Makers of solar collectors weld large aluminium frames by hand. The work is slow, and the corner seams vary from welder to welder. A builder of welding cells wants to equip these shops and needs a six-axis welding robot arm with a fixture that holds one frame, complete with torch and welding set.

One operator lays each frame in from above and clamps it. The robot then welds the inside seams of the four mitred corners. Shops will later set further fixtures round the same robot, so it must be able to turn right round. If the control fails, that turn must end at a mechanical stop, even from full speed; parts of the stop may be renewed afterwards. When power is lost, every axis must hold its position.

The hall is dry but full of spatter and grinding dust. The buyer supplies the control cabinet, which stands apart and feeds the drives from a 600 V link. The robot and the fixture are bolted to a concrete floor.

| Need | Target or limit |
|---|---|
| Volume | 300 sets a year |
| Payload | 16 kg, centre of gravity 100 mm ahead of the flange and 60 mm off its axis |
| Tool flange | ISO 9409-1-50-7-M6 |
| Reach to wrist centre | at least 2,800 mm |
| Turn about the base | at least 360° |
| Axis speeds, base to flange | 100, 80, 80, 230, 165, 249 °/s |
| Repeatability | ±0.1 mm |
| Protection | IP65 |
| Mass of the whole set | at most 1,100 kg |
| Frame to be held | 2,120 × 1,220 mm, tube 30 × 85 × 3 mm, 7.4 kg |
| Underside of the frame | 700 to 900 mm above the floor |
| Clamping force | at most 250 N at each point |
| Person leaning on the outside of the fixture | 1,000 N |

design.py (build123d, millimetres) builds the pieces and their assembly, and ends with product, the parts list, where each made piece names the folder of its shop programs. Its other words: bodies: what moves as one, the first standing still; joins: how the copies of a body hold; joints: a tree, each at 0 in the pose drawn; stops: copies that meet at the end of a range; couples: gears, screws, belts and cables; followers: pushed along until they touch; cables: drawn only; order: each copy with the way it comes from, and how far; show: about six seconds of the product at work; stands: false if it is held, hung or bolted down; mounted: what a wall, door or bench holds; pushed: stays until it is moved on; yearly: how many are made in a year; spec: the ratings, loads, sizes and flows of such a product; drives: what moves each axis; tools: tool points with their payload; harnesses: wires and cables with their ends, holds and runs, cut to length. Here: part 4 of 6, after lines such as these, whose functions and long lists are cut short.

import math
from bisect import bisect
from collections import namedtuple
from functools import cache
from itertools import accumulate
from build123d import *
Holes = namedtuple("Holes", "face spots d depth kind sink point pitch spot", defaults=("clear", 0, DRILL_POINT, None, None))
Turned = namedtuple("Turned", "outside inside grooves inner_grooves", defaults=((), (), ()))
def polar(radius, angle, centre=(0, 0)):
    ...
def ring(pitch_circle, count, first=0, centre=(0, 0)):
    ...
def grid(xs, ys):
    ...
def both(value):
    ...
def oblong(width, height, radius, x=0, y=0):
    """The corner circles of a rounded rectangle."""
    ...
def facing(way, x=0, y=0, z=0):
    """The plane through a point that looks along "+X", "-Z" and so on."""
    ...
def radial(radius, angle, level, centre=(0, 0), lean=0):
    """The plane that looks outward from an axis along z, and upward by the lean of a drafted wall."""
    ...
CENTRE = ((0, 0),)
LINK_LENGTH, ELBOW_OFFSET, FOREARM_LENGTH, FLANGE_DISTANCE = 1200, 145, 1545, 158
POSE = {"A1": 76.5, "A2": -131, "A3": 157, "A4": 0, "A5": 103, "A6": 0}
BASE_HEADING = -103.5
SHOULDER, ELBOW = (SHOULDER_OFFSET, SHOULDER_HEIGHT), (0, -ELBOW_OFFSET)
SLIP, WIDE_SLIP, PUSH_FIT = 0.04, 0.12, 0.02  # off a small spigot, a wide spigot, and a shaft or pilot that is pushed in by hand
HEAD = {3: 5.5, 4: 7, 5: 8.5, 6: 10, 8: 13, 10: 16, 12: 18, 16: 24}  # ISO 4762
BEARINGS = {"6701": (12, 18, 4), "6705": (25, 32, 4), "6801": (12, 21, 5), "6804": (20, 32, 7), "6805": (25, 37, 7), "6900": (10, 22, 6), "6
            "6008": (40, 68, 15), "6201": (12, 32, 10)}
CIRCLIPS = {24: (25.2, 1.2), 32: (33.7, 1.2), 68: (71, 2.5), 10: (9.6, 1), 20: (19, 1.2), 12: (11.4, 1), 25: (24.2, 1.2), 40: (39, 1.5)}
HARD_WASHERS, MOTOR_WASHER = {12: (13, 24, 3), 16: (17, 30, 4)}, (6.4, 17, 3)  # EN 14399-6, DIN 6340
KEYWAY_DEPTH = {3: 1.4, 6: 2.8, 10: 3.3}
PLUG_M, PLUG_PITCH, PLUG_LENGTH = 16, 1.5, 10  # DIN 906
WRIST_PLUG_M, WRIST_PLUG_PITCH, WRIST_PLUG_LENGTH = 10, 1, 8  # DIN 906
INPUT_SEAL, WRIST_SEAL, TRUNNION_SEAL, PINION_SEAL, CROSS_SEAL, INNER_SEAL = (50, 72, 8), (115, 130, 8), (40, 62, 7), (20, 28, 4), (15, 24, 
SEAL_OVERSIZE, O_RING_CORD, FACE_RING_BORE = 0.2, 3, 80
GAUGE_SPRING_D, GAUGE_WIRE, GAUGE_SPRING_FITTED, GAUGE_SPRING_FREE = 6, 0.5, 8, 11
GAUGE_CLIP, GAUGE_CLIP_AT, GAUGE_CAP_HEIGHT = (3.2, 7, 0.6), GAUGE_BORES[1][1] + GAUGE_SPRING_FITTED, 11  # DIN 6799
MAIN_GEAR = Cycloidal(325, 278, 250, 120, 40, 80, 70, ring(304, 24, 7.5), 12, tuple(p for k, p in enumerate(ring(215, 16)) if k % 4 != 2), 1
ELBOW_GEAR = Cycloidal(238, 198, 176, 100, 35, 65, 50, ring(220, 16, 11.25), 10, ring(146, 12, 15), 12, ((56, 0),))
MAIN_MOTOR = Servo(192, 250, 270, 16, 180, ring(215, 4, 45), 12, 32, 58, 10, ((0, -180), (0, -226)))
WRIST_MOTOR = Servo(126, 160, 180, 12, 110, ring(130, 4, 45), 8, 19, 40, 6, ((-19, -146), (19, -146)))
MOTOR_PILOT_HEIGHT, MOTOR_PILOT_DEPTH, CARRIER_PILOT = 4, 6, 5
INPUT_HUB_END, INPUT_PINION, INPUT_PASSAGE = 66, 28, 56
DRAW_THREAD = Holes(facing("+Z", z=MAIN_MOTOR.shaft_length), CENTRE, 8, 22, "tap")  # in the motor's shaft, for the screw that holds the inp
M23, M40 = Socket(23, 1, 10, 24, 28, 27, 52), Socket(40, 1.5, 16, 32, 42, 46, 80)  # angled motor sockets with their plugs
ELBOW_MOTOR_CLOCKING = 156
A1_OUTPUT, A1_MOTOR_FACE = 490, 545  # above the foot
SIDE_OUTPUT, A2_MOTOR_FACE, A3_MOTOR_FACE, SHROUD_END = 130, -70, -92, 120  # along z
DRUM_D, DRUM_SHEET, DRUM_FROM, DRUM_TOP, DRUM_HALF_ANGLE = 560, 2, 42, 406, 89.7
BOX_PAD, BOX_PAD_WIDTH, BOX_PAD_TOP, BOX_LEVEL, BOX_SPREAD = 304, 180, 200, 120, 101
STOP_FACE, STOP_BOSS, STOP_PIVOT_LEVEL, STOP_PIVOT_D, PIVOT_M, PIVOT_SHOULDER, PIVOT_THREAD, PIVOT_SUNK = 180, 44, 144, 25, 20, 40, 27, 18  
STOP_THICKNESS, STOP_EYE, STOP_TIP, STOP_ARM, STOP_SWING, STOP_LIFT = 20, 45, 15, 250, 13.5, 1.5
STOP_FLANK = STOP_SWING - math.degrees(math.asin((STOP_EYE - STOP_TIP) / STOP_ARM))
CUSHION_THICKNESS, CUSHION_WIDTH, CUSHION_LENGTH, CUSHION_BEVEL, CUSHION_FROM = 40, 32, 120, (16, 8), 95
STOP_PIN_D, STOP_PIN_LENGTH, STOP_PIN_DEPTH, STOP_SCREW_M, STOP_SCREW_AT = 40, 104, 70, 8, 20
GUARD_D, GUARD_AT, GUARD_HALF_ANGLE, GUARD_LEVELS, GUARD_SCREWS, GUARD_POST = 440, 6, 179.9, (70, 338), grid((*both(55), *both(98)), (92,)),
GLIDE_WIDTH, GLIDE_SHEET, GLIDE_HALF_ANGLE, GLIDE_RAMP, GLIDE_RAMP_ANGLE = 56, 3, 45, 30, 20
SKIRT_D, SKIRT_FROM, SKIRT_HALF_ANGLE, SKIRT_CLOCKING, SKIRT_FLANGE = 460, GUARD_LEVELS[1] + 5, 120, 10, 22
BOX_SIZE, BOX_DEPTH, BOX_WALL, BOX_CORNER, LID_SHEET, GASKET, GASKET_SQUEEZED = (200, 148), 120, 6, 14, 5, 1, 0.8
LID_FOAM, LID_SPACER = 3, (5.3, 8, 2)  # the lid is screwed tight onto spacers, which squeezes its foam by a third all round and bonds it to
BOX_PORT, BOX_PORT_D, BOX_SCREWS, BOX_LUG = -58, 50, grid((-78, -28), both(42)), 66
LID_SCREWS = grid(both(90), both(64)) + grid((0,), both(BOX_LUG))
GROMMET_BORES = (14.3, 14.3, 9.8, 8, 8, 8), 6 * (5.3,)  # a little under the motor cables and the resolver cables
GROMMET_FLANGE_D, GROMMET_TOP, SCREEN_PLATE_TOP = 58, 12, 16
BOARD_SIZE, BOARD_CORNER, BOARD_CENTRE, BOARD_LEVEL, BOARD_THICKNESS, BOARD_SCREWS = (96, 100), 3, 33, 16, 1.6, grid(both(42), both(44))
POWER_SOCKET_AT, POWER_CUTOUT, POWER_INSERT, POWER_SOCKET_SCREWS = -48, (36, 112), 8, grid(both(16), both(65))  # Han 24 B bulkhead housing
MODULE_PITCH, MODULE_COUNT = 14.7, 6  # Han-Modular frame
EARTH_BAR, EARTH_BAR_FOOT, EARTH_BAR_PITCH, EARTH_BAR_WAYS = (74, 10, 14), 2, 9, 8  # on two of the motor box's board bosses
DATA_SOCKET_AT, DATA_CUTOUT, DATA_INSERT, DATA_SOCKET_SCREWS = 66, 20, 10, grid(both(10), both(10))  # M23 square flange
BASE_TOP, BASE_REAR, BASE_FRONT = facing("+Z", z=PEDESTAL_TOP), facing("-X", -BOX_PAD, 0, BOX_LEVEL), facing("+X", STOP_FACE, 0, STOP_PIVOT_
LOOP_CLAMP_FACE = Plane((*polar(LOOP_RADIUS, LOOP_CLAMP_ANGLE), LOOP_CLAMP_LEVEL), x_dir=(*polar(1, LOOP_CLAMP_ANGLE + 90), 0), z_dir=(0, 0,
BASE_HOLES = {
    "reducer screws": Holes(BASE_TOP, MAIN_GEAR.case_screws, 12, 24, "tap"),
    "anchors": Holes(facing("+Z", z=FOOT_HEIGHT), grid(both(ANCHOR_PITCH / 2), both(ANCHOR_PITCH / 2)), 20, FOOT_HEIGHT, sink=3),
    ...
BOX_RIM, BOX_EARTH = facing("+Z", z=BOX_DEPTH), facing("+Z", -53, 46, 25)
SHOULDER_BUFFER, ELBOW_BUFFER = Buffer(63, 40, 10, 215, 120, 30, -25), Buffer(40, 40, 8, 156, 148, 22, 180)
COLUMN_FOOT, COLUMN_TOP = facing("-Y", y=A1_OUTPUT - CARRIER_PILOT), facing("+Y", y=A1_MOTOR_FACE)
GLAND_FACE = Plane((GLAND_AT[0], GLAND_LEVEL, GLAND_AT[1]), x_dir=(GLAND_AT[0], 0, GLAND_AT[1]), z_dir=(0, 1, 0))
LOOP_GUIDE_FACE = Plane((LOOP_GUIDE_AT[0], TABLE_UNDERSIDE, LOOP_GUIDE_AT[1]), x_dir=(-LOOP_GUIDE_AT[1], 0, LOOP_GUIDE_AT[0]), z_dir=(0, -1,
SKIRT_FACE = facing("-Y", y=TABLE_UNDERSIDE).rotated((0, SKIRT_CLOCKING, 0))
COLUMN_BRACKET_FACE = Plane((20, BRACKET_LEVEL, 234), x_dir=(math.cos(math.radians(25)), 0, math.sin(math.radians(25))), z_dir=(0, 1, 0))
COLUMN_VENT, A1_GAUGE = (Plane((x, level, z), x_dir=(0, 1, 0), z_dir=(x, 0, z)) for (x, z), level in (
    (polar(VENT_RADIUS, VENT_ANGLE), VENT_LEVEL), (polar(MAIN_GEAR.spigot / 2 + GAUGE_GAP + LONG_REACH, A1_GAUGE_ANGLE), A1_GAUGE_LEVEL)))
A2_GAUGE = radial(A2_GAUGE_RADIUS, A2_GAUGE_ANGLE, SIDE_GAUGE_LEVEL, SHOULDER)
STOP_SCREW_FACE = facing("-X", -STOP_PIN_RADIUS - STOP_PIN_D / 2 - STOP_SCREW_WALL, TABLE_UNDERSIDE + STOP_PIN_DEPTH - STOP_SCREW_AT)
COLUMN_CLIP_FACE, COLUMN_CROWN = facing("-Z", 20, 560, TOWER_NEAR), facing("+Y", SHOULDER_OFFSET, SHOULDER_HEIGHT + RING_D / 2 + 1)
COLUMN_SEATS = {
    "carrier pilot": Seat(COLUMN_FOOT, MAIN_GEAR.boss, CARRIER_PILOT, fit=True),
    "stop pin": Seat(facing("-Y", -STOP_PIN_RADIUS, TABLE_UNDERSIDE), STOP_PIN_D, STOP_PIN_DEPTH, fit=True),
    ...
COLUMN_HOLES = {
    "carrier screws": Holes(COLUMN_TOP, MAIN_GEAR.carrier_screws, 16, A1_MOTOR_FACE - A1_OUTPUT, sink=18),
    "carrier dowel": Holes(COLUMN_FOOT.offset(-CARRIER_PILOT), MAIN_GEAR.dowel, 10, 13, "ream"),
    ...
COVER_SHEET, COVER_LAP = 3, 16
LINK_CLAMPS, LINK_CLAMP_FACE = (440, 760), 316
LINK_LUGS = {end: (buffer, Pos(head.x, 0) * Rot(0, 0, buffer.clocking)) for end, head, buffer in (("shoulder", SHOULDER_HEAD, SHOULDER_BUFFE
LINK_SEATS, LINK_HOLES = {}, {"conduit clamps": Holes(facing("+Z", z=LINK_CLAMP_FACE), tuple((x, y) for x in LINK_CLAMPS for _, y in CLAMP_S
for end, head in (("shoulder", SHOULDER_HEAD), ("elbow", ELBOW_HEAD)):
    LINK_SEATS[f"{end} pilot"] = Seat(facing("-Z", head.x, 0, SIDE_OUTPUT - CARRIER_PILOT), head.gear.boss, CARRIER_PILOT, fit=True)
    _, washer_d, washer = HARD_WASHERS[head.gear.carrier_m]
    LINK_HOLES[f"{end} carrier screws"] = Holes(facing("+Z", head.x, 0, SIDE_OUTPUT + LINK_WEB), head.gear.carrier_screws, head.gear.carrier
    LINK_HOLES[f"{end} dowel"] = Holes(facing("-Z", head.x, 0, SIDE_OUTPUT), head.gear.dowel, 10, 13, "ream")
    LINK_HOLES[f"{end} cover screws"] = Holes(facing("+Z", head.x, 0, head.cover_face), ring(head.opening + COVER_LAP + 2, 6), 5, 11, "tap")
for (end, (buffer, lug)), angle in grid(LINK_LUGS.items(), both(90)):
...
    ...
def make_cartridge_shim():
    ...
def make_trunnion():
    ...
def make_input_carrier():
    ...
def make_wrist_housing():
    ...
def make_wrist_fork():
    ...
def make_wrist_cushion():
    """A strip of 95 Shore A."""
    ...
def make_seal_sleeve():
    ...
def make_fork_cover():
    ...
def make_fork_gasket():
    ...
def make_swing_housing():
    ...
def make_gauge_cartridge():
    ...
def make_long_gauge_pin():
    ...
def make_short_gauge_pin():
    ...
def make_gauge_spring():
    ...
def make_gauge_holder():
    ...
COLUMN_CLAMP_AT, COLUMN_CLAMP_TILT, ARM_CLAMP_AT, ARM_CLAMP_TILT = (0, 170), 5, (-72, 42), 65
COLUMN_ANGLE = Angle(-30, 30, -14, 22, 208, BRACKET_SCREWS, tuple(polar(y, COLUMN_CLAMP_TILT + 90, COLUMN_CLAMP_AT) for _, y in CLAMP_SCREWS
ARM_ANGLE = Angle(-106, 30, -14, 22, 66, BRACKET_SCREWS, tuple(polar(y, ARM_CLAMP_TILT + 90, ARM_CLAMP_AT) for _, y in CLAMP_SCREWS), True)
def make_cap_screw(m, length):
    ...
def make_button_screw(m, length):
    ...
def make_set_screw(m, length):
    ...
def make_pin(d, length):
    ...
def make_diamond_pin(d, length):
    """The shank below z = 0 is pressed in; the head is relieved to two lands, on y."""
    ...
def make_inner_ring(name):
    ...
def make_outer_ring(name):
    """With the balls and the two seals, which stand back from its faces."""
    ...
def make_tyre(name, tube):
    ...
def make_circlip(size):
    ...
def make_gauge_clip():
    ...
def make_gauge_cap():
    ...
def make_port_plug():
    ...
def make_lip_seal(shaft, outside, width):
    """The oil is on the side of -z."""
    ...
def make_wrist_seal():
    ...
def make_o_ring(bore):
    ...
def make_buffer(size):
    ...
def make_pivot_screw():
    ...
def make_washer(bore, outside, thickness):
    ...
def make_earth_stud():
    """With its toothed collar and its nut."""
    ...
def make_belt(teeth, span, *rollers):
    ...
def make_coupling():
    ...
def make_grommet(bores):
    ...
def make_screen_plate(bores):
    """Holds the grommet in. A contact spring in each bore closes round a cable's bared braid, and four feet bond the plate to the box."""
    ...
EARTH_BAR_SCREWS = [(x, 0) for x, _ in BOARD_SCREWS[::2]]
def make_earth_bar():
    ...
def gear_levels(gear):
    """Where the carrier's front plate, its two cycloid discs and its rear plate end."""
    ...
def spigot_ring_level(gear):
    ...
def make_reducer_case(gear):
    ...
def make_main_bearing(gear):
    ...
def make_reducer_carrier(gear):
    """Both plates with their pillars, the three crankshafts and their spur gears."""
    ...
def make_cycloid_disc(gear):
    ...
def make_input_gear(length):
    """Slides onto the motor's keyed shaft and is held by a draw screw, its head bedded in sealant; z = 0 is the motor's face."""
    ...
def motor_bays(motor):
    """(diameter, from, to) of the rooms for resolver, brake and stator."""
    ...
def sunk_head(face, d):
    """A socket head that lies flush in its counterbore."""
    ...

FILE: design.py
def make_motor_housing(motor):
    shield = -round(0.88 * motor.length)
    relief, corner = HEAD[motor.m] / 2 + 4, motor.screws[0][0]
    with BuildPart() as housing:
        slab(oblong(motor.side, motor.side, 4), -shield, facing("-Z"))
        disc(motor.corners, shield, 0, mode=Mode.INTERSECT)
        chamfer(housing.edges().group_by(Axis.Z)[0], 4)
        for u, v in grid(both(1), both(1)):
            slab(oblong(80, 80, relief, u * (corner - relief + 40), v * (corner - relief + 40)), motor.length, facing("-Z", z=-motor.flange), Mode.SUBTRACT)
        for level in (0.14, 0.6):  # seams of the end shields
            with BuildSketch(Plane.XY.offset(-level * motor.length)):
                Rectangle(2 * motor.side, 2 * motor.side)
                Rectangle(motor.side - 2, motor.side - 2, mode=Mode.SUBTRACT)
            extrude(amount=1.5, mode=Mode.SUBTRACT)
        solid_of([(0.52 * motor.side, -motor.length, 5), (0.56 * motor.side, shield - 5), (0.7 * motor.side, shield - 5), (0.7 * motor.side, shield)])
        sunk_head(facing("-Z", z=-motor.length), 20)  # plug over the shaft's end
        for spot in ring(0.63 * motor.side, 4, 45):  # screws of the resolver's cover
            sunk_head(facing("-Z", *spot, shield - 5), 0.04 * motor.side)
        for spot in ring(0.82 * motor.side, 4):  # tie screws
            sunk_head(facing("-Z", *spot, shield), 0.07 * motor.side)
        for way, x in zip(("-X", "+X"), both(motor.side / 2)):  # plugs in the lifting threads
            sunk_head(facing(way, x, 0, -motor.length / 2), 14)
        disc(motor.pilot - WIDE_SLIP, 0, MOTOR_PILOT_HEIGHT)
        disc(motor.shaft + 0.08, motor_bays(motor)[0][2], MOTOR_PILOT_HEIGHT, mode=Mode.SUBTRACT)
        for bay in motor_bays(motor):
            disc(*bay, mode=Mode.SUBTRACT)
        holes(Holes(Plane.XY, motor.screws, motor.m, motor.flange))
    return housing.part


def make_motor_insert(motor, bay):
    """The standing ring of the resolver (0), the brake (1) or the winding (2)."""
    d, z0, z1 = motor_bays(motor)[bay]
    with BuildPart() as insert:
        disc(d, z0 + 1, z1 - 1, bore=0.62 * d + 1)
    return insert.part


def make_motor_rotor(motor):
    with BuildPart() as rotor:
        turned(Turned(((motor.shaft, motor_bays(motor)[0][1] + 1, motor.shaft_length),)))
        for d, z0, z1 in motor_bays(motor):
            disc(0.62 * d, z0 + 0.1, z1 - 0.1)
        with Locations((0, 0, 8)):
            Box(motor.shaft / 2 + KEYWAY_DEPTH[motor.key] - 0.3, motor.key, motor.shaft_length - 11, align=(Align.MIN, Align.CENTER, Align.MIN))
        if motor is MAIN_MOTOR:
            holes(DRAW_THREAD)
    return rotor.part


def socket_mouth(size):
    return facing("+X", size.reach, 0, size.height)


def make_motor_socket(size):
    with BuildPart() as socket:
        slab(oblong(size.m + 5, size.m + 5, 4), 4)
        solid_of([(size.m + 2, 0), (size.m + 2, size.height + size.m / 2 + 1.5, 9)])
        disc(size.m, -size.reach, 0, socket_mouth(size))
    return socket.part


def make_motor_plug(size):
    d, length = size.plug_d, size.plug_length
    with BuildPart() as plug:
        solid_of([(d, -size.thread), (d, 10), (d - 3, 11), (d - 3, length - 14), (d - 6, length - 13), (d - 6, length - 4), (d - 10, length)])
        disc(size.m, -size.thread, 0, mode=Mode.SUBTRACT)
    return plug.part


def make_power_socket():
    with BuildPart() as socket:
        slab(oblong(44, 140, 5), 4)
        slab(oblong(43, 120, 5), 28)
        slab(oblong(36, 113, 3), 12, facing("+Z", z=16), Mode.SUBTRACT)
        slab(oblong(POWER_CUTOUT[0] - 1, POWER_CUTOUT[1] - 1, 2), POWER_INSERT, facing("-Z"))
        with Locations((0, 0, -POWER_INSERT), (0, 0, 16)), GridLocations(0, MODULE_PITCH, 1, MODULE_COUNT + 1):  # seams of the modules
            Box(POWER_CUTOUT[0] - 2, 0.5, 2, mode=Mode.SUBTRACT)
        holes(Holes(facing("+Z", z=4), POWER_SOCKET_SCREWS, 4, 4))
    return socket.part


def make_data_socket():
    with BuildPart() as socket:
        slab(oblong(27, 27, 3), 3)
        solid_of([(DATA_CUTOUT - 0.5, -DATA_INSERT), (DATA_CUTOUT - 0.5, 9), (22, 9), (22, 24)])
        disc(18, 14, 24, mode=Mode.SUBTRACT)
        holes(Holes(facing("+Z", z=3), DATA_SOCKET_SCREWS, 3, 3))
    return socket.part


# ================================================================ welding gear
SENSOR_THREADS = Holes(facing("-Z", z=-TORCH_FLAT), TORCH_BRACKET_SCREWS[:2], 6, 14, "tap through")
TORCH_THREADS = Holes(facing("-Z", z=-TORCH_FLAT), grid(TORCH_BOLTS, (0,)), 6, 12, "tap through")
SENSOR_DOWEL_HOLES, TORCH_DOWEL_HOLES = (Holes(facing("-Z", z=-TORCH_FLAT), places, 6, 8, "ream") for places in (TORCH_BRACKET_DOWELS[:2], grid(TORCH_DOWELS, (0,))))
SENSOR_SCREWS = Holes(facing("+X", FLANGE_DISTANCE + SENSOR_LENGTH), TOOL_RING[1::2], 6, SENSOR_LENGTH, sink=SENSOR_LENGTH - 8)
BUFFER_THREADS = Holes(facing("+Z", ARM_LOAD_FACE.origin.X, ARM_TOP_PAD, WIRE_BUFFER_FACE), WIRE_BUFFER_SCREWS, 6, 14, "tap through")
TORCH_KNEE = polar(TORCH_BEND_RADIUS, 90 - TORCH_BEND, (TORCH_BODY + TORCH_NECK, -TORCH_BEND_RADIUS))
TORCH_MOUTH = Plane((*TORCH_KNEE, 0), x_dir=(0, 0, 1), z_dir=(*polar(1, -TORCH_BEND), 0))


def make_collision_sensor():
    with BuildPart() as sensor:
        solid_of([(31.5 - SLIP, -4), (31.5 - SLIP, 0), (SENSOR_D, 0), (SENSOR_D, 34, 2), (SENSOR_D - 8, 36), (SENSOR_D - 4, 42), (SENSOR_D - 8, 48), (SENSOR_D - 6, 50), (SENSOR_D - 6, SENSOR_LENGTH)], facing("+X", FLANGE_DISTANCE))
        slab(oblong(SENSOR_TONGUE + 6, 22, 3, FLANGE_DISTANCE + SENSOR_LENGTH + SENSOR_TONGUE / 2 - 3), 2 * TORCH_FLAT, facing("+Z", z=-TORCH_FLAT))
        disc(CRASH_SOCKET[0], -CRASH_SOCKET[1], 0, SENSOR_SOCKET)
        holes(SENSOR_SCREWS, SENSOR_THREADS, SENSOR_DOWEL_HOLES, Holes(facing("-X", FLANGE_DISTANCE), TOOL_RING[:1], 6, 9, "drill"))
    return sensor.part


def make_torch():
    """Body and swan neck along x, from the hose connection."""
    with BuildPart() as torch:
        solid_of([(24, 0), (30, 30), (30, TORCH_BODY - 20), (36, TORCH_BODY - 18), (36, TORCH_BODY + 6), (20, TORCH_BODY + 16)], facing("+X"))
        slab(oblong(TORCH_DOWELS[1] - TORCH_DOWELS[0] + 30, 38, 8, sum(TORCH_BOLTS) / 2), 2 * TORCH_FLAT, facing("+Z", z=-TORCH_FLAT))
        solid_of([(34, 0), (34, 78, 4)], facing("-Y", 52))  # pull drive for the wire
        disc(CRASH_SOCKET[0], -CRASH_SOCKET[1], 0, TORCH_SOCKET)
        with BuildLine() as neck:
            Line((TORCH_BODY, 0), (TORCH_BODY + TORCH_NECK, 0))
            RadiusArc((TORCH_BODY + TORCH_NECK, 0), TORCH_KNEE, TORCH_BEND_RADIUS)
        with BuildSketch(facing("+X", TORCH_BODY)):
            Circle(9)
        sweep(path=neck.line)
        holes(TORCH_THREADS, TORCH_DOWEL_HOLES)
    return torch.part


def make_gas_nozzle():
    with BuildPart() as nozzle:
        solid_of([(22, 0), (22, TORCH_NOZZLE - 20), (16, TORCH_NOZZLE), (13, TORCH_NOZZLE), (13, TORCH_NOZZLE - 18), (6, TORCH_NOZZLE - 18), (5, TORCH_NOZZLE + 2)])
    return nozzle.part


def seam(circles, plane):
    """The groove where two shells of a bought case meet."""
    with BuildSketch(plane) as band:
        add(outline(grown(circles, CASE_SEAM)))
        add(outline(grown(circles, -CASE_SEAM)), mode=Mode.SUBTRACT)
    extrude(band.sketch, CASE_SEAM / 2, both=True, mode=Mode.SUBTRACT)


def make_wire_buffer():
    with BuildPart() as buffer:
        slab(WIRE_BUFFER, WIRE_BUFFER_THICKNESS, facing("+Z", z=WIRE_BUFFER_FACE - WIRE_BUFFER_THICKNESS))
        fillet(buffer.faces().filter_by(Plane.XY).edges(), 6)
        seam(WIRE_BUFFER, facing("+Z", z=WIRE_BUFFER_FACE - WIRE_BUFFER_THICKNESS / 2))
        lid = facing("+Z", z=WIRE_BUFFER_FACE - WIRE_BUFFER_THICKNESS)
        for x, y, _ in WIRE_BUFFER[:-1]:  # the lid's sunk screws
            disc(12, 0, 3, Plane(lid.location * Pos(x, y)), Mode.SUBTRACT, bore=8)
        disc(44, 0, CASE_SEAM, Plane(lid.location * Pos(*WIRE_BUFFER[1][:2])), Mode.SUBTRACT, bore=38)  # rim of the sensor's cover
        holes(BUFFER_THREADS)
    return buffer.part


def panel_face(size, panel):
    return Plane((PANEL_SUNK - size[0] / 2, 0, size[2] - PANEL_MARGIN - panel / 2), x_dir=(0, -1, 0), z_dir=(-1, 0, 0))


def welding_case(size, panel):
    """A case with a recess for its panel at -x, a bezel at each end, a lid and a handle."""
    length, width, height = size
    with BuildPart() as case:
        Box(*size, align=(Align.CENTER, Align.CENTER, Align.MIN))
        fillet(case.edges(), CASE_EDGE)
        slab(oblong(width - 2 * PANEL_MARGIN, panel, 12), PANEL_SUNK, panel_face(size, panel), Mode.SUBTRACT)
        for x in both(length / 2 - CASE_BEZEL):
            seam(oblong(width, height, CASE_EDGE), facing("+X", x, 0, height / 2))
        with Locations(*((0, y, height - CASE_BEZEL) for y in both(width / 2))):
            Box(length - 2 * CASE_BEZEL, CASE_SEAM, CASE_SEAM, mode=Mode.SUBTRACT)
        with Locations(*((length / 2, 0, 50 + 18 * k) for k in range(5))):  # louvres in the back
            Box(6, 130, 7, mode=Mode.SUBTRACT)
        slab(oblong(length - 160, 60, 20), 26, facing("+Y", 0, -13, height))
        slab(oblong(length - 240, 14, 6), 26, facing("+Y", 0, -13, height + 8), Mode.SUBTRACT)
    return case.part


def make_wire_feeder():
    return welding_case(FEEDER_SIZE, FEEDER_PANEL)


def make_welding_source():
    """The current sockets lie under the panel; the cooling unit below has a niche for its filler."""
    length, width, _ = SOURCE_SIZE
    with BuildPart() as source:
        add(welding_case(SOURCE_SIZE, SOURCE_PANEL))
        seam(oblong(length, width, CASE_EDGE), facing("+Z", z=COOLER_HEIGHT))
        for y, z in CURRENT_SOCKETS:
            disc(44, -2, 8, facing("-X", -length / 2, y, z), bore=26)
        slab(oblong(width - 2 * PANEL_MARGIN, COOLER_HEIGHT - 2 * CASE_BEZEL, 12), 40, facing("+X", -length / 2, 0, COOLER_HEIGHT / 2), Mode.SUBTRACT)
        solid_of([(50, 0), (50, 80), (64, 80), (64, 105, 4)], facing("+Z", 36 - length / 2, 40, CASE_BEZEL))
    return source.part


def make_welding_panel(size, height):
    front = panel_face(size, height)
    with BuildPart() as panel:
        slab(oblong(size[1] - 2 * PANEL_MARGIN, height, 12), 6, front)
        slab(oblong(size[1] - 3 * PANEL_MARGIN, 140, 5, 0, height / 2 - 85), 9, front)
        for y in (55, 115):
            solid_of([(36, 0), (32, 26, 4)], Plane(front.location * Pos(50, height / 2 - y)))
    return panel.part


def make_trolley():
    """Chassis, four castors, and the post whose shelf carries the feeder; z = 0 is the floor."""
    (length, width, _), axles = SOURCE_SIZE, PALLET[2] + CASTOR_D / 2
    deck = facing("+Z", z=PALLET[2] + CASTOR_D + 16)
    with BuildPart() as trolley:
        slab(oblong(length + 80, width, 20, 40), SOURCE_AT[2] - deck.origin.Z, deck)
        slab(oblong(50, 120, 8, length / 2 + 40), FEEDER_AT[2] - deck.origin.Z, deck)
        slab(oblong(300, 280, 60, 225, -80), 20, facing("+Z", z=FEEDER_AT[2] - 20))
        for x, y in grid((80 - length / 2, length / 2), both(width / 2 - 25)):
            disc(CASTOR_D, -16, 16, facing("+Y", x, y, axles))
            slab(oblong(50, 44, 4, x, y), deck.origin.Z - axles + 12, facing("+Z", z=axles - 12))
    return trolley.part

def make_pallet():
    (length, width, height), (board, thick) = PALLET, PALLET_BOARD
    xs, ys = ([k * (side - board) / 2 for k in (-1, 0, 1)] for side in (length, width))
    with BuildPart() as pallet:
        with Locations(*((0, y, thick / 2) for y in ys), *((0, k * ys[2] / 2, height - thick / 2) for k in range(-2, 3))):
            Box(length, board, thick)
        with Locations(*((x, 0, height - 1.5 * thick) for x in xs)):
            Box(board, width, thick)
        with Locations(*((x, y, (height - thick) / 2) for x, y in grid(xs, ys))):
            Box(board, board, height - 3 * thick)
    return pallet.part


TOGGLE_REACH = BLOCK[0] / 2 + PROFILE[0] / 2


def make_toggle_clamp():
    with BuildPart() as clamp:
        slab(oblong(48, 40, 4), 4)
        for x in (-8, 5.1):
            slab(((-12, 8, 6), (12, 8, 6), (10, 46, 8), (-8, 52, 8)), 2.9, facing("+X", x))
        disc(6, -8, 8, TOGGLE_PIVOT)
        holes(Holes(facing("+Z", z=4), TOGGLE_SCREWS, 6, 4))
    return clamp.part


def make_toggle_lever():
    """Shut, with its spindle on the work toward +y."""
    with BuildPart() as lever:  # arm, link and handle swing as one
        slab(((-8, 42, 8), (TOGGLE_REACH + 6, 42, 8)), 10, facing("+X", -5))
        slab(((0, 30, 9), (0, 120, 7)), 6, facing("+X", -3))
        solid_of([(18, PROFILE[1] - BLOCK[1]), (18, 14), (8, 18), (8, 62)], facing("+Z", y=TOGGLE_REACH))
        disc(6 + SLIP, -8, 8, TOGGLE_PIVOT, Mode.SUBTRACT)
    return lever.part


def make_toggle_grip():
    with BuildPart() as grip:
        solid_of([(20, 108), (27, 160, 40), (22, 190, 8)])
        slab(((0, 30, 9), (0, 120, 7)), 6, facing("+X", -3), Mode.SUBTRACT)
    return grip.part


def make_collector_frame():
    with BuildPart() as frame:
        Box(*FRAME_SIZE, PROFILE[1])
        Box(*(side - 2 * PROFILE[0] for side in FRAME_SIZE), PROFILE[1], mode=Mode.SUBTRACT)
        Box(*(side - 2 * PROFILE[2] for side in (*FRAME_SIZE, PROFILE[1])), mode=Mode.SUBTRACT)
        for u, v in grid(both(1), both(1)):  # the mitres
            with Locations((u * (FRAME_SIZE[0] - PROFILE[0]) / 2, v * (FRAME_SIZE[1] - PROFILE[0]) / 2, PROFILE[1] / 2)):
                Box(2 * PROFILE[0], 1, 1, rotation=(0, 0, 45 * u * v), mode=Mode.SUBTRACT)
        with Locations((0, FRAME_SIZE[1] / 2 - PROFILE[2] - SPLICE[1] / 2)):  # splice plate
            Box(*SPLICE)
    return frame.part


# ================================================================ places
def on(frame, face):
    return frame * face.location


def spots(frame, row, lift=0):
    """The seats of a row of screws; lift is what lies between the row's face and the heads."""
    return [on(frame, row.face) * Pos(x, y, lift - row.sink) for x, y in row.spots]


def away(start, spot):
    """A spot, with x along the line from the start."""
    return Pos(*spot) * Rot(0, 0, math.degrees(math.atan2(spot[1] - start[1], spot[0] - start[0])))


def second_of(frame, row):
    """The mouth of the second of two holes."""
    return on(frame, row.face) * away(*row.spots)


def pattern(frame, points, z=0):
    return [frame * Pos(x, y, z) for x, y in points]


def axle(origin, axis, toward):
    return Plane(origin, x_dir=toward, z_dir=axis).location


def up(z):
    return Pos(0, 0, z)


def clip_at(frame, size, z, side=1):
    """The place of a circlip that lies against a face at z, above it (side 1) or below."""
    return frame * up(z - CIRCLIPS[size][1] * (side < 0))


FLIP = Rot(180, 0, 0)
BASE = Rot(0, 0, BASE_HEADING)
COLUMN = BASE * Rot(0, 0, -POSE["A1"]) * Rot(90, 0, 0)
LINK = COLUMN * Pos(*SHOULDER) * Rot(0, 0, -POSE["A2"])
ARM = LINK * Pos(LINK_LENGTH, 0) * Rot(0, 0, -POSE["A3"]) * Pos(0, ELBOW_OFFSET)
FORK = ARM * Pos(FOREARM_LENGTH, 0) * Rot(-POSE["A4"], 0, 0)
SWING = FORK * Rot(0, 0, -POSE["A5"])
FLANGE = SWING * Rot(-POSE["A6"], 0, 0)
FIXTURE = Pos(*FIXTURE_AT) * Rot(0, 0, BASE_HEADING + 90)

CASES = [BASE * up(A1_OUTPUT), COLUMN * Pos(*SHOULDER, SIDE_OUTPUT), ARM * Pos(*ELBOW, SIDE_OUTPUT)]
CARRIERS = [on(COLUMN, facing("+Y", y=A1_OUTPUT)), LINK * up(SIDE_OUTPUT), LINK * Pos(LINK_LENGTH, 0, SIDE_OUTPUT)]
PLATE = on(ARM, ARM_BACK)
MAIN_MOTORS = [on(COLUMN, COLUMN_TOP) * FLIP * Rot(0, 0, 90), COLUMN * Pos(*SHOULDER, A2_MOTOR_FACE), ARM * Pos(*ELBOW, A3_MOTOR_FACE) * Rot(0, 0, ELBOW_MOTOR_CLOCKING)]
WRIST_MOTORS = [on(PLATE, face) * FLIP * Rot(0, 0, clocking) for face, clocking in zip(PLATE_MOTORS.values(), (90, 180, 180))]
SOCKETS = [motor * axle((x, size.side / 2, z), (0, 1, 0), toward)
           for motor, size, toward in zip(MAIN_MOTORS + WRIST_MOTORS, 3 * [MAIN_MOTOR] + 3 * [WRIST_MOTOR], [(-1, 0, 0), (-1, 0, 0), (1, 0, 0)] + 3 * [(0, 0, 1)])
           for x, z in size.sockets]  # power, then resolver, for each axis
SOCKET_SIZES = 3 * [M40, M23] + 6 * [M23]
PLUGS = [on(socket, socket_mouth(size)) for socket, size in zip(SOCKETS, SOCKET_SIZES)]

STOP = on(BASE, BASE_FRONT)
CUSHIONS = [STOP * Rot(0, 0, -side * STOP_FLANK) * Pos(side * STOP_EYE, CUSHION_FROM + CUSHION_LENGTH / 2, STOP_LIFT + STOP_THICKNESS) * Rot(0, 0, 90 - 90 * side) for side in both(1)]
BOXES = [on(BASE, BASE_REAR) * Rot(0, 0, turn) * Pos(BOX_SPREAD, 0) for turn in (180, 0)]  # motor box, data box
LIDS = [box * up(BOX_DEPTH + LID_SPACER[2]) for box in BOXES]
POWER_SOCKET, DATA_SOCKET = LIDS[0] * Pos(POWER_SOCKET_AT, 0, LID_SHEET), LIDS[1] * Pos(DATA_SOCKET_AT, 0, LID_SHEET)
BOARD, EARTH_BAR_SEAT = BOXES[1] * Pos(BOARD_CENTRE, 0, BOARD_LEVEL), BOXES[0] * Pos(BOARD_CENTRE, BOARD_SCREWS[0][1], BOARD_LEVEL)
LINK_COVERS = [on(LINK, LINK_HOLES[f"{end} cover screws"].face) for end in ("shoulder", "elbow")]
COLUMN_BRACKET, ARM_BRACKET, BUFFER_BRACKET = on(COLUMN, COLUMN_BRACKET_FACE) * Rot(0, 0, 180), on(ARM, ARM_BRACKET_FACE), on(ARM, ARM_LOAD_FACE)


def on_upright(bracket, angle, at, tilt):
    return on(bracket, facing("+Y", at[0], angle.back, at[1])) * Rot(0, 0, -tilt)


LOOP_CLAMPS = [on(BASE, LOOP_CLAMP_FACE), on(COLUMN, LOOP_GUIDE_FACE)]
GLAND, CLIP = on(COLUMN, GLAND_FACE), on(COLUMN, COLUMN_CLIP_FACE) * Rot(0, 0, -30)
CLAMPS = [on_upright(COLUMN_BRACKET, COLUMN_ANGLE, COLUMN_CLAMP_AT, COLUMN_CLAMP_TILT), *(LINK * Pos(x, 0, LINK_CLAMP_FACE) for x in LINK_CLAMPS),
          on_upright(ARM_BRACKET, ARM_ANGLE, ARM_CLAMP_AT, ARM_CLAMP_TILT), on(ARM, ARM_CLAMP_FACE)]

EXTENSION = on(ARM, ARM_NOSE)
HOUSING = EXTENSION * up(EXTENSION_LENGTH)
EXTENSION_SCREWS, RING_SCREWS = spots(ARM, ARM_HOLES["extension screws"], JOINT_FLANGE), spots(HOUSING, HOUSING_HOLES["ring screws"], WRIST_FLANGE)
SHAFTS = ARM * axle((0, 0, 0), (1, 0, 0), (0, 0, 1))
BELT_HATCH = on(ARM, HATCH_FACE)
WRIST_MOTOR_SEATS = [p for motor in WRIST_MOTORS for p in pattern(motor * FLIP, WRIST_MOTOR.screws, WRIST_MOTOR.flange)]
APEX = (CROSS_AXIS, 0, 0)
PINION = FORK * axle(APEX, (-1, 0, 0), (0, 0, -1))
INNER = FORK * axle(APEX, (1, 0, 0), (0, 0, 1))
CROSS = [FORK * axle(APEX, (0, 0, -1), (-1, 0, 0)) * Rot(0, 0, 180 / BIG_BEVEL.count), FORK * Pos(*APEX) * Rot(0, 0, 180 / SMALL_BEVEL.count), SWING]
A5_INPUT = FORK * FLIP
A6_INPUT = SWING * axle((0, 0, 0), (1, 0, 0), (0, 0, 1)) * Rot(0, 0, 180 / SMALL_BEVEL.count)
A4_GEAR, A5_GEAR, A6_GEAR = facing("-X", A4_OUTPUT), facing("-Z", z=A5_OUTPUT), facing("+X", A6_OUTPUT)
WAVE_CASES = [on(FORK, A4_GEAR), on(SWING, A5_GEAR)]
CHEEKS = [FORK * FLIP, FORK]
WRIST_CUSHIONS = [on(FORK, face) * up(-WRIST_CUSHION_SUNK) for face in THROAT_FLANKS]
ROLLERS = [cheek * Pos(*ROLLER_AT, POCKET_FLOOR) for cheek in CHEEKS]
MOTOR_PULLEYS = [motor * up(x + PULLEY_HALF - ARM_REAR + PLATE_THICKNESS) * FLIP for motor, x in zip(WRIST_MOTORS, (A4_BELT_X, A5_BELT_X))]
SHAFT_PULLEYS = [SHAFTS * up(shaft.rear - PULLEY_LIP) for shaft in (A4_SHAFT, A5_SHAFT)]
SET_SCREWS = [spots(place, row, SET_SCREW_LENGTH - (pulley.hub - pulley.bore) / 2)[0]
              for place, pulley in zip(MOTOR_PULLEYS + SHAFT_PULLEYS, (A4_MOTOR_PULLEY, A5_MOTOR_PULLEY, A4_SHAFT_PULLEY, A5_SHAFT_PULLEY)) for row in pulley_set_screws(pulley).values()]
PULLEY_SHAFTS = [*CROSS, A5_INPUT]
KEYS = [*(shaft * up(z) for shaft in PULLEY_SHAFTS for z in (GEAR_KEY_AT, PULLEY_KEY_AT)), A6_INPUT * up(GEAR_KEY_AT), A6_INPUT * up(WAVE_KEY_AT), INNER * up(GEAR_KEY_AT),
        *(SHAFTS * Pos((shaft.d - BEVEL_BORE) / 2, 0, shaft.rear + TUBE_KEY_AT) for shaft in (A4_SHAFT, A5_SHAFT))]
HUB_ENDS = ((BEVEL_TOE[BIG_BEVEL], WRIST_PULLEY_END), *2 * [(BEVEL_TOE[SMALL_BEVEL], WRIST_PULLEY_END)], (A5_WAVE_AT, WRIST_PULLEY_END), (BEVEL_TOE[SMALL_BEVEL], A6_WAVE_AT + WAVE_HUB))
HUB_CLIPS = [*(clip_at(shaft, BEVEL_BORE, z, side) for shaft, ends in zip((*PULLEY_SHAFTS, A6_INPUT), HUB_ENDS) for z, side in zip(ends, both(1))), clip_at(INNER, BEVEL_BORE, PILOT_FLOOR)]  # numbered as their keys
SNAP_RINGS = {shaft: [clip_at(SHAFTS, shaft.d, *face) for face in faces] for shaft, faces in SHAFT_RINGS.items()}
BEARING_PLACES = {size: [SHAFTS * up(x) for row in SHAFT_BEARINGS.values() for name, x in row if name == size] for size in BEARINGS}
BEARING_PLACES["6901"] += [*(shaft * up(z) for shaft in PULLEY_SHAFTS for z in CROSS_BEARINGS), A6_INPUT * up(NOSE_BEARING)]
BEARING_PLACES["6201"] += [A6_INPUT * up(THRUST_BEARING)]
BEARING_PLACES["6900"] += [INNER * up(GEAR_SHOULDER)]
BEARING_PLACES["6804"] += [PINION * up(z) for z in PINION_BEARINGS]
BEARING_PLACES["6801"] += [PINION * up(BEVEL_TOE[BIG_BEVEL])]
BEARING_PLACES["6908"] += [FORK * up(SUPPORT_BEARING)]
GAUGES = [on(COLUMN, A1_GAUGE), on(COLUMN, A2_GAUGE), on(ARM, A3_GAUGE), on(HOUSING, A4_GAUGE), on(SWING, A5_GAUGE), on(SWING, A6_GAUGE)]
OIL_PLUGS = [spots(frame, row, -2)[0] for frame, row in ((BASE, BASE_HOLES["oil drain"]), (COLUMN, COLUMN_HOLES["oil filler"]), (COLUMN, COLUMN_HOLES["oil drain"]), (ARM, ARM_HOLES["oil plug"]),
                                                         (COLUMN, COLUMN_HOLES["A1 oil vent"]), (ARM, ARM_HOLES["oil filler"]))]
WRIST_PLUGS = [spots(frame, table[name], -1)[0] for frame, table in ((FORK, FORK_HOLES), (SWING, SWING_HOLES)) for name in FORK_PLUGS]
BUFFERS = {end: [on(LINK, LINK_HOLES[f"{end} buffer at {angle}"].face) for angle in both(90)] for end in LINK_LUGS}
DRUM_SCREWS = [on(BASE, radial(DRUM_D / 2, a + middle, z)) for middle in (0, 180) for a, z in drum_screws(middle)]
GUARD = BASE * Pos(GUARD_AT, 0)
GUARD_SCREW_SEATS = [on(GUARD, radial(GUARD_D / 2, a, z)) for a, z in GUARD_SCREWS]
TOOL = on(FLANGE, A6_GEAR)
TORCH = FLANGE * Pos(*TORCH_REAR) * Rot(0, 0, TORCH_ANGLE)
SADDLE = Pos(*SADDLE_AT) * Rot(0, 0, SADDLE_HEADING)
SOURCE, FEEDER = Pos(*SOURCE_AT) * Rot(0, 0, SOURCE_HEADING + 180), Pos(*FEEDER_AT) * Rot(0, 0, FEEDER_HEADING)

UPRIGHT = Rot(0, 90, 0)
LEGS = grid(both(LEG_X), both(LEG_Y))
LONG_SIDES = [FIXTURE * Rot(0, 0, turn) * Pos(0, -FRAME_SIZE[1] / 2) for turn in (0, 180)]  # +y points inward
END_SIDES = [FIXTURE * Rot(0, 0, turn) * Pos(0, -FRAME_SIZE[0] / 2) for turn in (-90, 90)]
SIDE_STATIONS = [side * Pos(x, -BLOCK[0] / 2, FRAME_TOP) for sides, reach in ((LONG_SIDES, LEG_X), (END_SIDES, POST_Y)) for side in sides for x in both(reach)]
CORNER_STATIONS = [side * Pos(x, -BLOCK[0] / 2, FRAME_TOP) for side in LONG_SIDES for x in both(FRAME_SIZE[0] / 2 - PROFILE[0] / 2)]
NEST_SHIMS = [station * Pos(0, -play, SHELF) for station, play in zip(SIDE_STATIONS + CORNER_STATIONS, 3 * (0, 0, NEST_PLAY, NEST_PLAY))]
BLOCKS = [shim * up(NEST_SHIM + BLOCK[1] / 2) for shim in NEST_SHIMS]
BLOCK_SCREW_SEATS = [p for shim in NEST_SHIMS for p in pattern(shim * FLIP, BLOCK_SCREWS, SHELF)]
TIES = [FIXTURE * Pos(sum(CROSS_RAILS_X) / 2, y, CROSS_RAIL_TOP + TIE[1] / 2) for y in TIES_Y]
CROSS_RAILS = [FIXTURE * Pos(x, 0, CROSS_RAIL_TOP - CROSS_RAIL[1] / 2) * Rot(0, 0, turn) for x, turn in zip(CROSS_RAILS_X, (90, -90))]  # +y points outward
TOGGLES = [block * up(BLOCK[1] / 2) for block in BLOCKS]
EARTH_STUDS = spots(BASE, BASE_HOLES["earth stud"]) + spots(FIXTURE * Pos(LEG_X, LEG_Y), RETURN_HOLES["return stud"]) + [on(BOXES[0], BOX_EARTH)]


def placed(places, piece):
    return [place * piece for place in places]


if __name__ == "__main__":
    assembly = Compound(children=[
        BASE * make_base_frame(),  # Base frame-1
        BASE * make_front_drum_cover(),  # Front drum cover-1
        BASE * Rot(0, 0, 180) * make_rear_drum_cover(),  # Rear drum cover-1
        *placed([BASE * Rot(0, 0, turn) for turn in both(90)], make_seam_strip()),  # Seam strip
        *placed(DRUM_SCREWS, make_button_screw(6, 8)),  # Drum screw
        BASE * make_drum_seal(),  # Drum seal-1
        *placed(EARTH_STUDS, make_earth_stud()),  # Earth stud
        STOP * up(STOP_LIFT) * Rot(0, 0, -STOP_SWING) * make_trailing_stop(),  # Trailing stop-1
        *placed(CUSHIONS, make_stop_cushion()),  # Stop cushion
        STOP * up(-PIVOT_SUNK) * make_pivot_screw(),  # Pivot screw-1
        on(COLUMN, COLUMN_SEATS["stop pin"].face) * up(-STOP_PIN_DEPTH) * make_stop_pin(),  # Stop pin-1
        on(COLUMN, STOP_SCREW_FACE) * make_cap_screw(STOP_SCREW_M, 25),  # Stop screw-1
        GUARD * make_stop_guard(),  # Stop guard-1
        GUARD * up(GUARD_LEVELS[1] - GLIDE_SHEET) * Rot(0, 0, 180) * make_glide_shelf(),  # Glide shelf-1
        GUARD * up(GUARD_LEVELS[0]) * make_loop_floor(),  # Loop floor-1
        BASE * Rot(0, 0, SKIRT_CLOCKING - POSE["A1"]) * make_loop_skirt(),  # Loop skirt-1
        on(COLUMN, SKIRT_FACE) * make_skirt_flange(),  # Skirt flange-1
        *placed(spots(COLUMN, COLUMN_HOLES["skirt screws"], GLIDE_SHEET), make_button_screw(6, 12)),  # Skirt screw
        *placed(GUARD_SCREW_SEATS, make_button_screw(6, 8)),  # Guard screw
        *placed(BUFFERS["shoulder"], make_buffer(SHOULDER_BUFFER)),  # Shoulder buffer
        *placed(BUFFERS["elbow"], make_buffer(ELBOW_BUFFER)),  # Elbow buffer
        *placed(BOXES, make_connector_box()),  # Connector box
        *placed([p for box in BOXES for p in pattern(box, BOX_SCREWS, SCREEN_PLATE_TOP)], make_cap_screw(6, 30)),  # Box screw
        BOXES[0] * Pos(BOX_PORT, 0) * make_grommet(GROMMET_BORES[0]),  # Motor box grommet-1
        BOXES[1] * Pos(BOX_PORT, 0) * make_grommet(GROMMET_BORES[1]),  # Data box grommet-1
        BOXES[0] * Pos(BOX_PORT, 0) * make_screen_plate(GROMMET_BORES[0]),  # Motor screen plate-1
        BOXES[1] * Pos(BOX_PORT, 0) * make_screen_plate(GROMMET_BORES[1]),  # Data screen plate-1
        EARTH_BAR_SEAT * make_earth_bar(),  # Earth bar-1
        *placed(pattern(EARTH_BAR_SEAT, EARTH_BAR_SCREWS, EARTH_BAR_FOOT), make_cap_screw(3, 8)),  # Earth bar screw
        *placed([on(box, BOX_RIM) for box in BOXES], make_lid_gasket()),  # Lid gasket
        *placed([p for box in BOXES for p in pattern(box, LID_SCREWS, BOX_DEPTH)], make_washer(*LID_SPACER)),  # Lid spacer
        LIDS[0] * make_motor_box_lid(),  # Motor box lid-1
        LIDS[1] * make_data_box_lid(),  # Data box lid-1
        *placed([p for lid in LIDS for p in pattern(lid, LID_SCREWS, LID_SHEET)], make_button_screw(5, 16)),  # Lid screw
        POWER_SOCKET * make_power_socket(),  # Power socket-1
        *placed(pattern(POWER_SOCKET, POWER_SOCKET_SCREWS, 4), make_cap_screw(4, 8)),  # Power socket screw
        DATA_SOCKET * make_data_socket(),  # Data socket-1
        *placed(pattern(DATA_SOCKET, DATA_SOCKET_SCREWS, 3), make_cap_screw(3, 8)),  # Data socket screw
        BOARD * make_resolver_board(),  # Resolver board-1
        *placed(pattern(BOARD, BOARD_SCREWS, BOARD_THICKNESS), make_cap_screw(3, 8)),  # Board screw

        COLUMN * make_rotating_column(),  # Rotating column-1
        LINK * make_link_arm(),  # Link arm-1
        LINK_COVERS[0] * make_shoulder_cover(),  # Shoulder cover-1
        LINK_COVERS[1] * make_elbow_cover(),  # Elbow cover-1
        *placed([p for end in ("shoulder", "elbow") for p in spots(LINK, LINK_HOLES[f"{end} cover screws"], COVER_SHEET)], make_button_screw(5, 12)),  # Link cover screw

        ARM * make_arm_housing(),  # Arm housing-1
        BELT_HATCH * make_belt_hatch(),  # Belt hatch-1
        *placed(pattern(BELT_HATCH, HATCH_SCREWS, COVER_SHEET), make_button_screw(5, 12)),  # Hatch screw
        on(ARM, SIDE_PORT) * make_port_plug(),  # Port plug-1
        PLATE * make_motor_plate(),  # Motor plate-1
        *placed(spots(PLATE, PLATE_HOLES["lower screws"]) + spots(PLATE, PLATE_HOLES["upper screws"]), make_cap_screw(6, 20)),  # Plate screw
        EXTENSION * make_arm_extension(),  # Arm extension-1
        *placed(EXTENSION_SCREWS, make_cap_screw(8, 30)),  # Extension screw
        *placed([spots(ARM, ARM_HOLES["plate dowels"], -8)[0], *spots(ARM, ARM_HOLES["extension dowel"], -8), *spots(EXTENSION, EXTENSION_HOLES["wrist dowel"], -8),
                 *spots(TOOL, TOOL_FLANGE_HOLES["dowel"], -8), spots(FLANGE, SENSOR_DOWEL_HOLES, -8)[0], spots(TORCH, TORCH_DOWEL_HOLES, -8)[0]], make_pin(6, 16)),  # Dowel
        *placed([second_of(ARM, ARM_HOLES["plate dowels"]), second_of(FLANGE, SENSOR_DOWEL_HOLES) * FLIP, second_of(TORCH, TORCH_DOWEL_HOLES) * FLIP], make_diamond_pin(6, 16)),  # Diamond pin
        *placed(GAUGES, make_gauge_cartridge()),  # Gauge cartridge
        *placed(GAUGES[:3], make_long_gauge_pin()),  # Long gauge pin
        *placed(GAUGES[3:], make_short_gauge_pin()),  # Short gauge pin
        *placed([gauge * up(GAUGE_CLIP_AT - GAUGE_SPRING_FITTED) for gauge in GAUGES], make_gauge_spring()),  # Gauge spring
        *placed([gauge * up(GAUGE_CLIP_AT) for gauge in GAUGES], make_gauge_clip()),  # Gauge clip
        *placed(GAUGES, make_gauge_cap()),  # Gauge cap
        SWING * make_gauge_holder(),  # Gauge holder-1
        *placed(spots(SWING, HOLDER_HOLES["screws"]), make_cap_screw(4, 10)),  # Holder screw
        spots(SWING, SWING_HOLES["holder dowels"], -6)[0] * make_pin(4, 12),  # Holder dowel-1
        second_of(SWING, SWING_HOLES["holder dowels"]) * make_diamond_pin(4, 12),  # Holder diamond pin-1
        *placed(OIL_PLUGS, make_set_screw(PLUG_M, PLUG_LENGTH)),  # Oil plug
        *placed(WRIST_PLUGS, make_set_screw(WRIST_PLUG_M, WRIST_PLUG_LENGTH)),  # Wrist oil plug

        *placed(CASES[:2], make_reducer_case(MAIN_GEAR)),  # Main reducer case
        *placed([case * up(z) for case in CASES[:2] for z in (gear_levels(MAIN_GEAR)[0], gear_levels(MAIN_GEAR)[2] - 18)], make_main_bearing(MAIN_GEAR)),  # Main reducer bearing
        *placed(CARRIERS[:2], make_reducer_carrier(MAIN_GEAR)),  # Main reducer carrier
        *placed([carrier * up(z) for carrier in CARRIERS[:2] for z in gear_levels(MAIN_GEAR)[1:3]], make_cycloid_disc(MAIN_GEAR)),  # Main cycloid disc
        CASES[2] * make_reducer_case(ELBOW_GEAR),  # Elbow reducer case-1
        *placed([CASES[2] * up(z) for z in (gear_levels(ELBOW_GEAR)[0], gear_levels(ELBOW_GEAR)[2] - 18)], make_main_bearing(ELBOW_GEAR)),  # Elbow reducer bearing
        CARRIERS[2] * make_reducer_carrier(ELBOW_GEAR),  # Elbow reducer carrier-1
        *placed([CARRIERS[2] * up(z) for z in gear_levels(ELBOW_GEAR)[1:3]], make_cycloid_disc(ELBOW_GEAR)),  # Elbow cycloid disc
        MAIN_MOTORS[0] * make_input_gear(A1_MOTOR_FACE - A1_OUTPUT + MAIN_GEAR.length),  # A1 input gear-1
        MAIN_MOTORS[1] * make_input_gear(SIDE_OUTPUT + gear_levels(MAIN_GEAR)[3] - A2_MOTOR_FACE),  # A2 input gear-1
        MAIN_MOTORS[2] * make_input_gear(SIDE_OUTPUT + gear_levels(ELBOW_GEAR)[3] - A3_MOTOR_FACE),  # A3 input gear-1
        *placed([motor * up(INPUT_HUB_END) for motor in MAIN_MOTORS], make_cap_screw(DRAW_THREAD.d, 25)),  # Draw screw
        *placed([motor * up(MOTOR_PILOT_DEPTH) * FLIP for motor in MAIN_MOTORS], make_lip_seal(*INPUT_SEAL)),  # Input seal
        *placed([case * up(spigot_ring_level(MAIN_GEAR)) for case in CASES[:2]], make_o_ring(MAIN_GEAR.spigot - 5)),  # Main O-ring
        CASES[2] * up(spigot_ring_level(ELBOW_GEAR)) * make_o_ring(ELBOW_GEAR.spigot - 5),  # Elbow O-ring-1
        *placed([carrier * up(-0.9) for carrier in CARRIERS], make_o_ring(FACE_RING_BORE)),  # Carrier O-ring
        *placed([carrier * away(*CENTRE, *gear.dowel) * FLIP for carrier, gear in zip(CARRIERS, (MAIN_GEAR, MAIN_GEAR, ELBOW_GEAR))], make_diamond_pin(10, 24)),  # Carrier dowel
        *placed([p for case in CASES[:2] for p in pattern(case, MAIN_GEAR.case_screws, -MAIN_GEAR.flange_top)], make_cap_screw(12, 60)),  # Main case screw
        *placed(pattern(CASES[2], ELBOW_GEAR.case_screws, -ELBOW_GEAR.flange_top), make_cap_screw(10, 50)),  # Elbow case screw
        *placed(spots(LINK, LINK_HOLES["shoulder carrier screws"]), make_washer(*HARD_WASHERS[16])),  # Shoulder washer
        *placed(spots(LINK, LINK_HOLES["elbow carrier screws"]), make_washer(*HARD_WASHERS[12])),  # Elbow washer
        *placed(spots(COLUMN, COLUMN_HOLES["carrier screws"]) + spots(LINK, LINK_HOLES["shoulder carrier screws"], HARD_WASHERS[16][2]), make_cap_screw(16, 60)),  # Main carrier screw
        *placed(spots(LINK, LINK_HOLES["elbow carrier screws"], HARD_WASHERS[12][2]), make_cap_screw(12, 55)),  # Elbow carrier screw

        *placed(MAIN_MOTORS, make_motor_housing(MAIN_MOTOR)),  # Main motor housing
        *placed(MAIN_MOTORS, make_motor_insert(MAIN_MOTOR, 2)),  # Main motor stator
        *placed(MAIN_MOTORS, make_motor_insert(MAIN_MOTOR, 1)),  # Main motor brake
        *placed(MAIN_MOTORS, make_motor_insert(MAIN_MOTOR, 0)),  # Main motor resolver
        *placed(MAIN_MOTORS, make_motor_rotor(MAIN_MOTOR)),  # Main motor rotor
        *placed([p for motor in MAIN_MOTORS for p in pattern(motor * FLIP, MAIN_MOTOR.screws, MAIN_MOTOR.flange)], make_cap_screw(12, 35)),  # Main motor screw
        *placed(WRIST_MOTORS, make_motor_housing(WRIST_MOTOR)),  # Wrist motor housing
        *placed(WRIST_MOTORS, make_motor_insert(WRIST_MOTOR, 2)),  # Wrist motor stator
        *placed(WRIST_MOTORS, make_motor_insert(WRIST_MOTOR, 1)),  # Wrist motor brake
        *placed(WRIST_MOTORS, make_motor_insert(WRIST_MOTOR, 0)),  # Wrist motor resolver
        *placed(WRIST_MOTORS, make_motor_rotor(WRIST_MOTOR)),  # Wrist motor rotor
        *placed(WRIST_MOTOR_SEATS[:8], make_washer(*MOTOR_WASHER)),  # Belt motor washer
        *placed([seat * up(MOTOR_WASHER[2]) for seat in WRIST_MOTOR_SEATS[:8]], make_cap_screw(6, 30)),  # Belt motor screw
        *placed(WRIST_MOTOR_SEATS[8:], make_cap_screw(8, 25)),  # Wrist motor screw
        *placed(SOCKETS[:6:2], make_motor_socket(M40)),  # Main power socket
        *placed(SOCKETS[1:6:2], make_motor_socket(M23)),  # Main motor socket
        *placed(SOCKETS[6:], make_motor_socket(M23)),  # Wrist motor socket
        *placed(PLUGS[:6:2], make_motor_plug(M40)),  # Main power plug
        *placed(PLUGS[6::2], make_motor_plug(M23)),  # Wrist power plug
        *placed(PLUGS[1::2], make_motor_plug(M23)),  # Resolver plug

        MOTOR_PULLEYS[0] * make_a4_motor_pulley(),  # A4 motor pulley-1
        MOTOR_PULLEYS[1] * make_a5_motor_pulley(),  # A5 motor pulley-1
        SHAFT_PULLEYS[0] * make_a4_shaft_pulley(),  # A4 shaft pulley-1
        SHAFT_PULLEYS[1] * make_a5_shaft_pulley(),  # A5 shaft pulley-1
        *placed(SET_SCREWS, make_set_screw(SET_SCREW_M, SET_SCREW_LENGTH)),  # Set screw
        *placed([ARM * axle((x, 0, 0), (1, 0, 0), (0, -LOWER_MOTOR_DROP, side * LOWER_MOTOR_SPREAD)) for x, side in ((A4_BELT_X, 1), (A5_BELT_X, -1))],
                make_belt(REAR_TEETH, math.hypot(LOWER_MOTOR_DROP, LOWER_MOTOR_SPREAD))),  # Rear belt
        WRIST_MOTORS[2] * up(COUPLING_FROM - ARM_REAR + PLATE_BOSS) * make_coupling(),  # Coupling-1
        SHAFTS * up(A4_SHAFT.rear) * make_a4_drive_tube(),  # A4 drive tube-1
        SHAFTS * up(A5_SHAFT.rear) * make_a5_drive_tube(),  # A5 drive tube-1
        SHAFTS * up(A6_SHAFT.rear) * make_a6_drive_rod(),  # A6 drive rod-1
        SHAFTS * up(FOREARM_LENGTH + A4_SHAFT.spline_end) * make_a4_sleeve(),  # A4 sleeve-1
        SHAFTS * up(FOREARM_LENGTH + A5_SHAFT.spline_end) * make_a5_sleeve(),  # A5 sleeve-1
        SHAFTS * up(FOREARM_LENGTH + A6_SHAFT.spline_end) * make_a6_sleeve(),  # A6 sleeve-1
        *placed(BEARING_PLACES["6705"], make_inner_ring("6705")),  # 6705 inner ring
        *placed(BEARING_PLACES["6705"], make_outer_ring("6705")),  # 6705 outer ring
        *placed(BEARING_PLACES["6705"], make_tyre("6705", A4_SHAFT)),  # 6705 tyre
        *placed(BEARING_PLACES["6701"], make_inner_ring("6701")),  # 6701 inner ring
        *placed(BEARING_PLACES["6701"], make_outer_ring("6701")),  # 6701 outer ring
        *placed(BEARING_PLACES["6701"], make_tyre("6701", A5_SHAFT)),  # 6701 tyre
        *placed(BEARING_PLACES["6008"], make_inner_ring("6008")),  # 6008 inner ring
        *placed(BEARING_PLACES["6008"], make_outer_ring("6008")),  # 6008 outer ring
        *placed(BEARING_PLACES["6908"], make_inner_ring("6908")),  # 6908 inner ring
        *placed(BEARING_PLACES["6908"], make_outer_ring("6908")),  # 6908 outer ring
        *placed(BEARING_PLACES["6805"], make_inner_ring("6805")),  # 6805 inner ring
        *placed(BEARING_PLACES["6805"], make_outer_ring("6805")),  # 6805 outer ring
        *placed(BEARING_PLACES["6801"], make_inner_ring("6801")),  # 6801 inner ring
        *placed(BEARING_PLACES["6801"], make_outer_ring("6801")),  # 6801 outer ring
        *placed(BEARING_PLACES["6804"], make_inner_ring("6804")),  # 6804 inner ring
        *placed(BEARING_PLACES["6804"], make_outer_ring("6804")),  # 6804 outer ring
        *placed(BEARING_PLACES["6900"], make_inner_ring("6900")),  # 6900 inner ring
        *placed(BEARING_PLACES["6900"], make_outer_ring("6900")),  # 6900 outer ring
        *placed(BEARING_PLACES["6901"], make_inner_ring("6901")),  # 6901 inner ring
        *placed(BEARING_PLACES["6901"], make_outer_ring("6901")),  # 6901 outer ring
        *placed(BEARING_PLACES["6201"], make_inner_ring("6201")),  # 6201 inner ring
        *placed(BEARING_PLACES["6201"], make_outer_ring("6201")),  # 6201 outer ring
        on(ARM, ARM_BEARING) * up(REAR_CIRCLIP[1]) * make_circlip(68),  # Rear circlip-1
        *placed([shaft * up(CROSS_CIRCLIP[1]) for shaft in PULLEY_SHAFTS], make_circlip(24)),  # Cross circlip
        A6_INPUT * up(THRUST_BEARING_END) * make_circlip(32),  # Nose circlip-1
        PINION * up(CARTRIDGE_END) * make_circlip(20),  # Pinion circlip-1
        *placed(HUB_CLIPS, make_circlip(BEVEL_BORE)),  # Hub circlip
        *placed(SNAP_RINGS[A4_SHAFT], make_circlip(A4_SHAFT.d)),  # A4 snap ring
        *placed(SNAP_RINGS[A5_SHAFT], make_circlip(A5_SHAFT.d)),  # A5 snap ring
        *placed([*SNAP_RINGS[A6_SHAFT], INNER * up(-BEVEL_TOE[BIG_BEVEL])], make_circlip(A6_SHAFT.d)),  # A6 snap ring

        HOUSING * make_wrist_housing(),  # Wrist housing-1
        *placed(RING_SCREWS, make_cap_screw(6, 25)),  # Wrist ring screw
        HOUSING * up(HOUSING_LENGTH) * make_wrist_seal(),  # Wrist seal-1
        FORK * make_wrist_fork(),  # Wrist fork-1
        *placed(WRIST_CUSHIONS, make_wrist_cushion()),  # Wrist cushion
        on(FORK, facing("+X", FORK_REAR)) * make_seal_sleeve(),  # Seal sleeve-1
        *placed([cheek * up(COVER_FACE) for cheek in CHEEKS], make_fork_gasket()),  # Fork gasket
        *placed([cheek * up(COVER_FACE + GASKET_SQUEEZED) for cheek in CHEEKS], make_fork_cover()),  # Fork cover
        *placed([p for cheek in CHEEKS for p in spots(cheek * up(COVER_FACE + GASKET_SQUEEZED), FORK_COVER_HOLES["screws"])], make_button_screw(4, 12)),  # Fork cover screw
        SWING * make_swing_housing(),  # Swing housing-1
        FORK * make_trunnion(),  # Trunnion-1
        *placed(spots(FORK, TRUNNION_HOLES["screws"]), make_cap_screw(4, 12)),  # Trunnion screw
        PINION * make_bearing_cartridge(),  # Bearing cartridge-1
        *placed([PINION * up(z) for z in (BEVEL_BACK - SHIM, CARTRIDGE_END)], make_cartridge_shim()),  # Cartridge shim
        *placed([shaft * up(BEVEL_BACK) for shaft in (*CROSS, A6_INPUT, INNER)], make_washer(*GEAR_SHIM)),  # Gear shim
        A5_INPUT * make_input_carrier(),  # Input carrier-1
        *placed([shaft * up(CROSS_BEARINGS[1] - 1) for shaft in PULLEY_SHAFTS], make_lip_seal(*CROSS_SEAL)),  # Cross seal
        PINION * up(PINION_BEARINGS[1] - 1) * make_lip_seal(*PINION_SEAL),  # Pinion seal-1
        PINION * up(HEAD_SEAL_END) * make_lip_seal(*INNER_SEAL),  # Inner seal-1
        SWING * up(SWING_FAR) * make_lip_seal(*TRUNNION_SEAL),  # Trunnion seal-1
        PINION * make_a5_pinion_shaft(),  # A5 pinion shaft-1
        INNER * make_a6_inner_shaft(),  # A6 inner shaft-1
        *placed(CROSS, make_cross_shaft()),  # Cross shaft
        A5_INPUT * make_a5_input_shaft(),  # A5 input shaft-1
        A6_INPUT * make_a6_input_shaft(),  # A6 input shaft-1
        CROSS[0] * make_a5_bevel_gear(),  # A5 bevel gear-1
        *placed([INNER, *CROSS[1:], A6_INPUT], make_a6_bevel_gear()),  # A6 bevel gear
        *placed([*(shaft * up(PULLEY_KEY_AT + PULLEY_HALF) * FLIP for shaft in CROSS[:2]), *(shaft * up(WRIST_PULLEY_AT) for shaft in (A5_INPUT, SWING))], make_wrist_pulley()),  # Wrist pulley
        *placed([cheek * Pos(CROSS_AXIS, 0, PULLEY_KEY_AT) for cheek in CHEEKS], make_belt(WRIST_TEETH, -CROSS_AXIS, ROLLER_AT)),  # Wrist belt
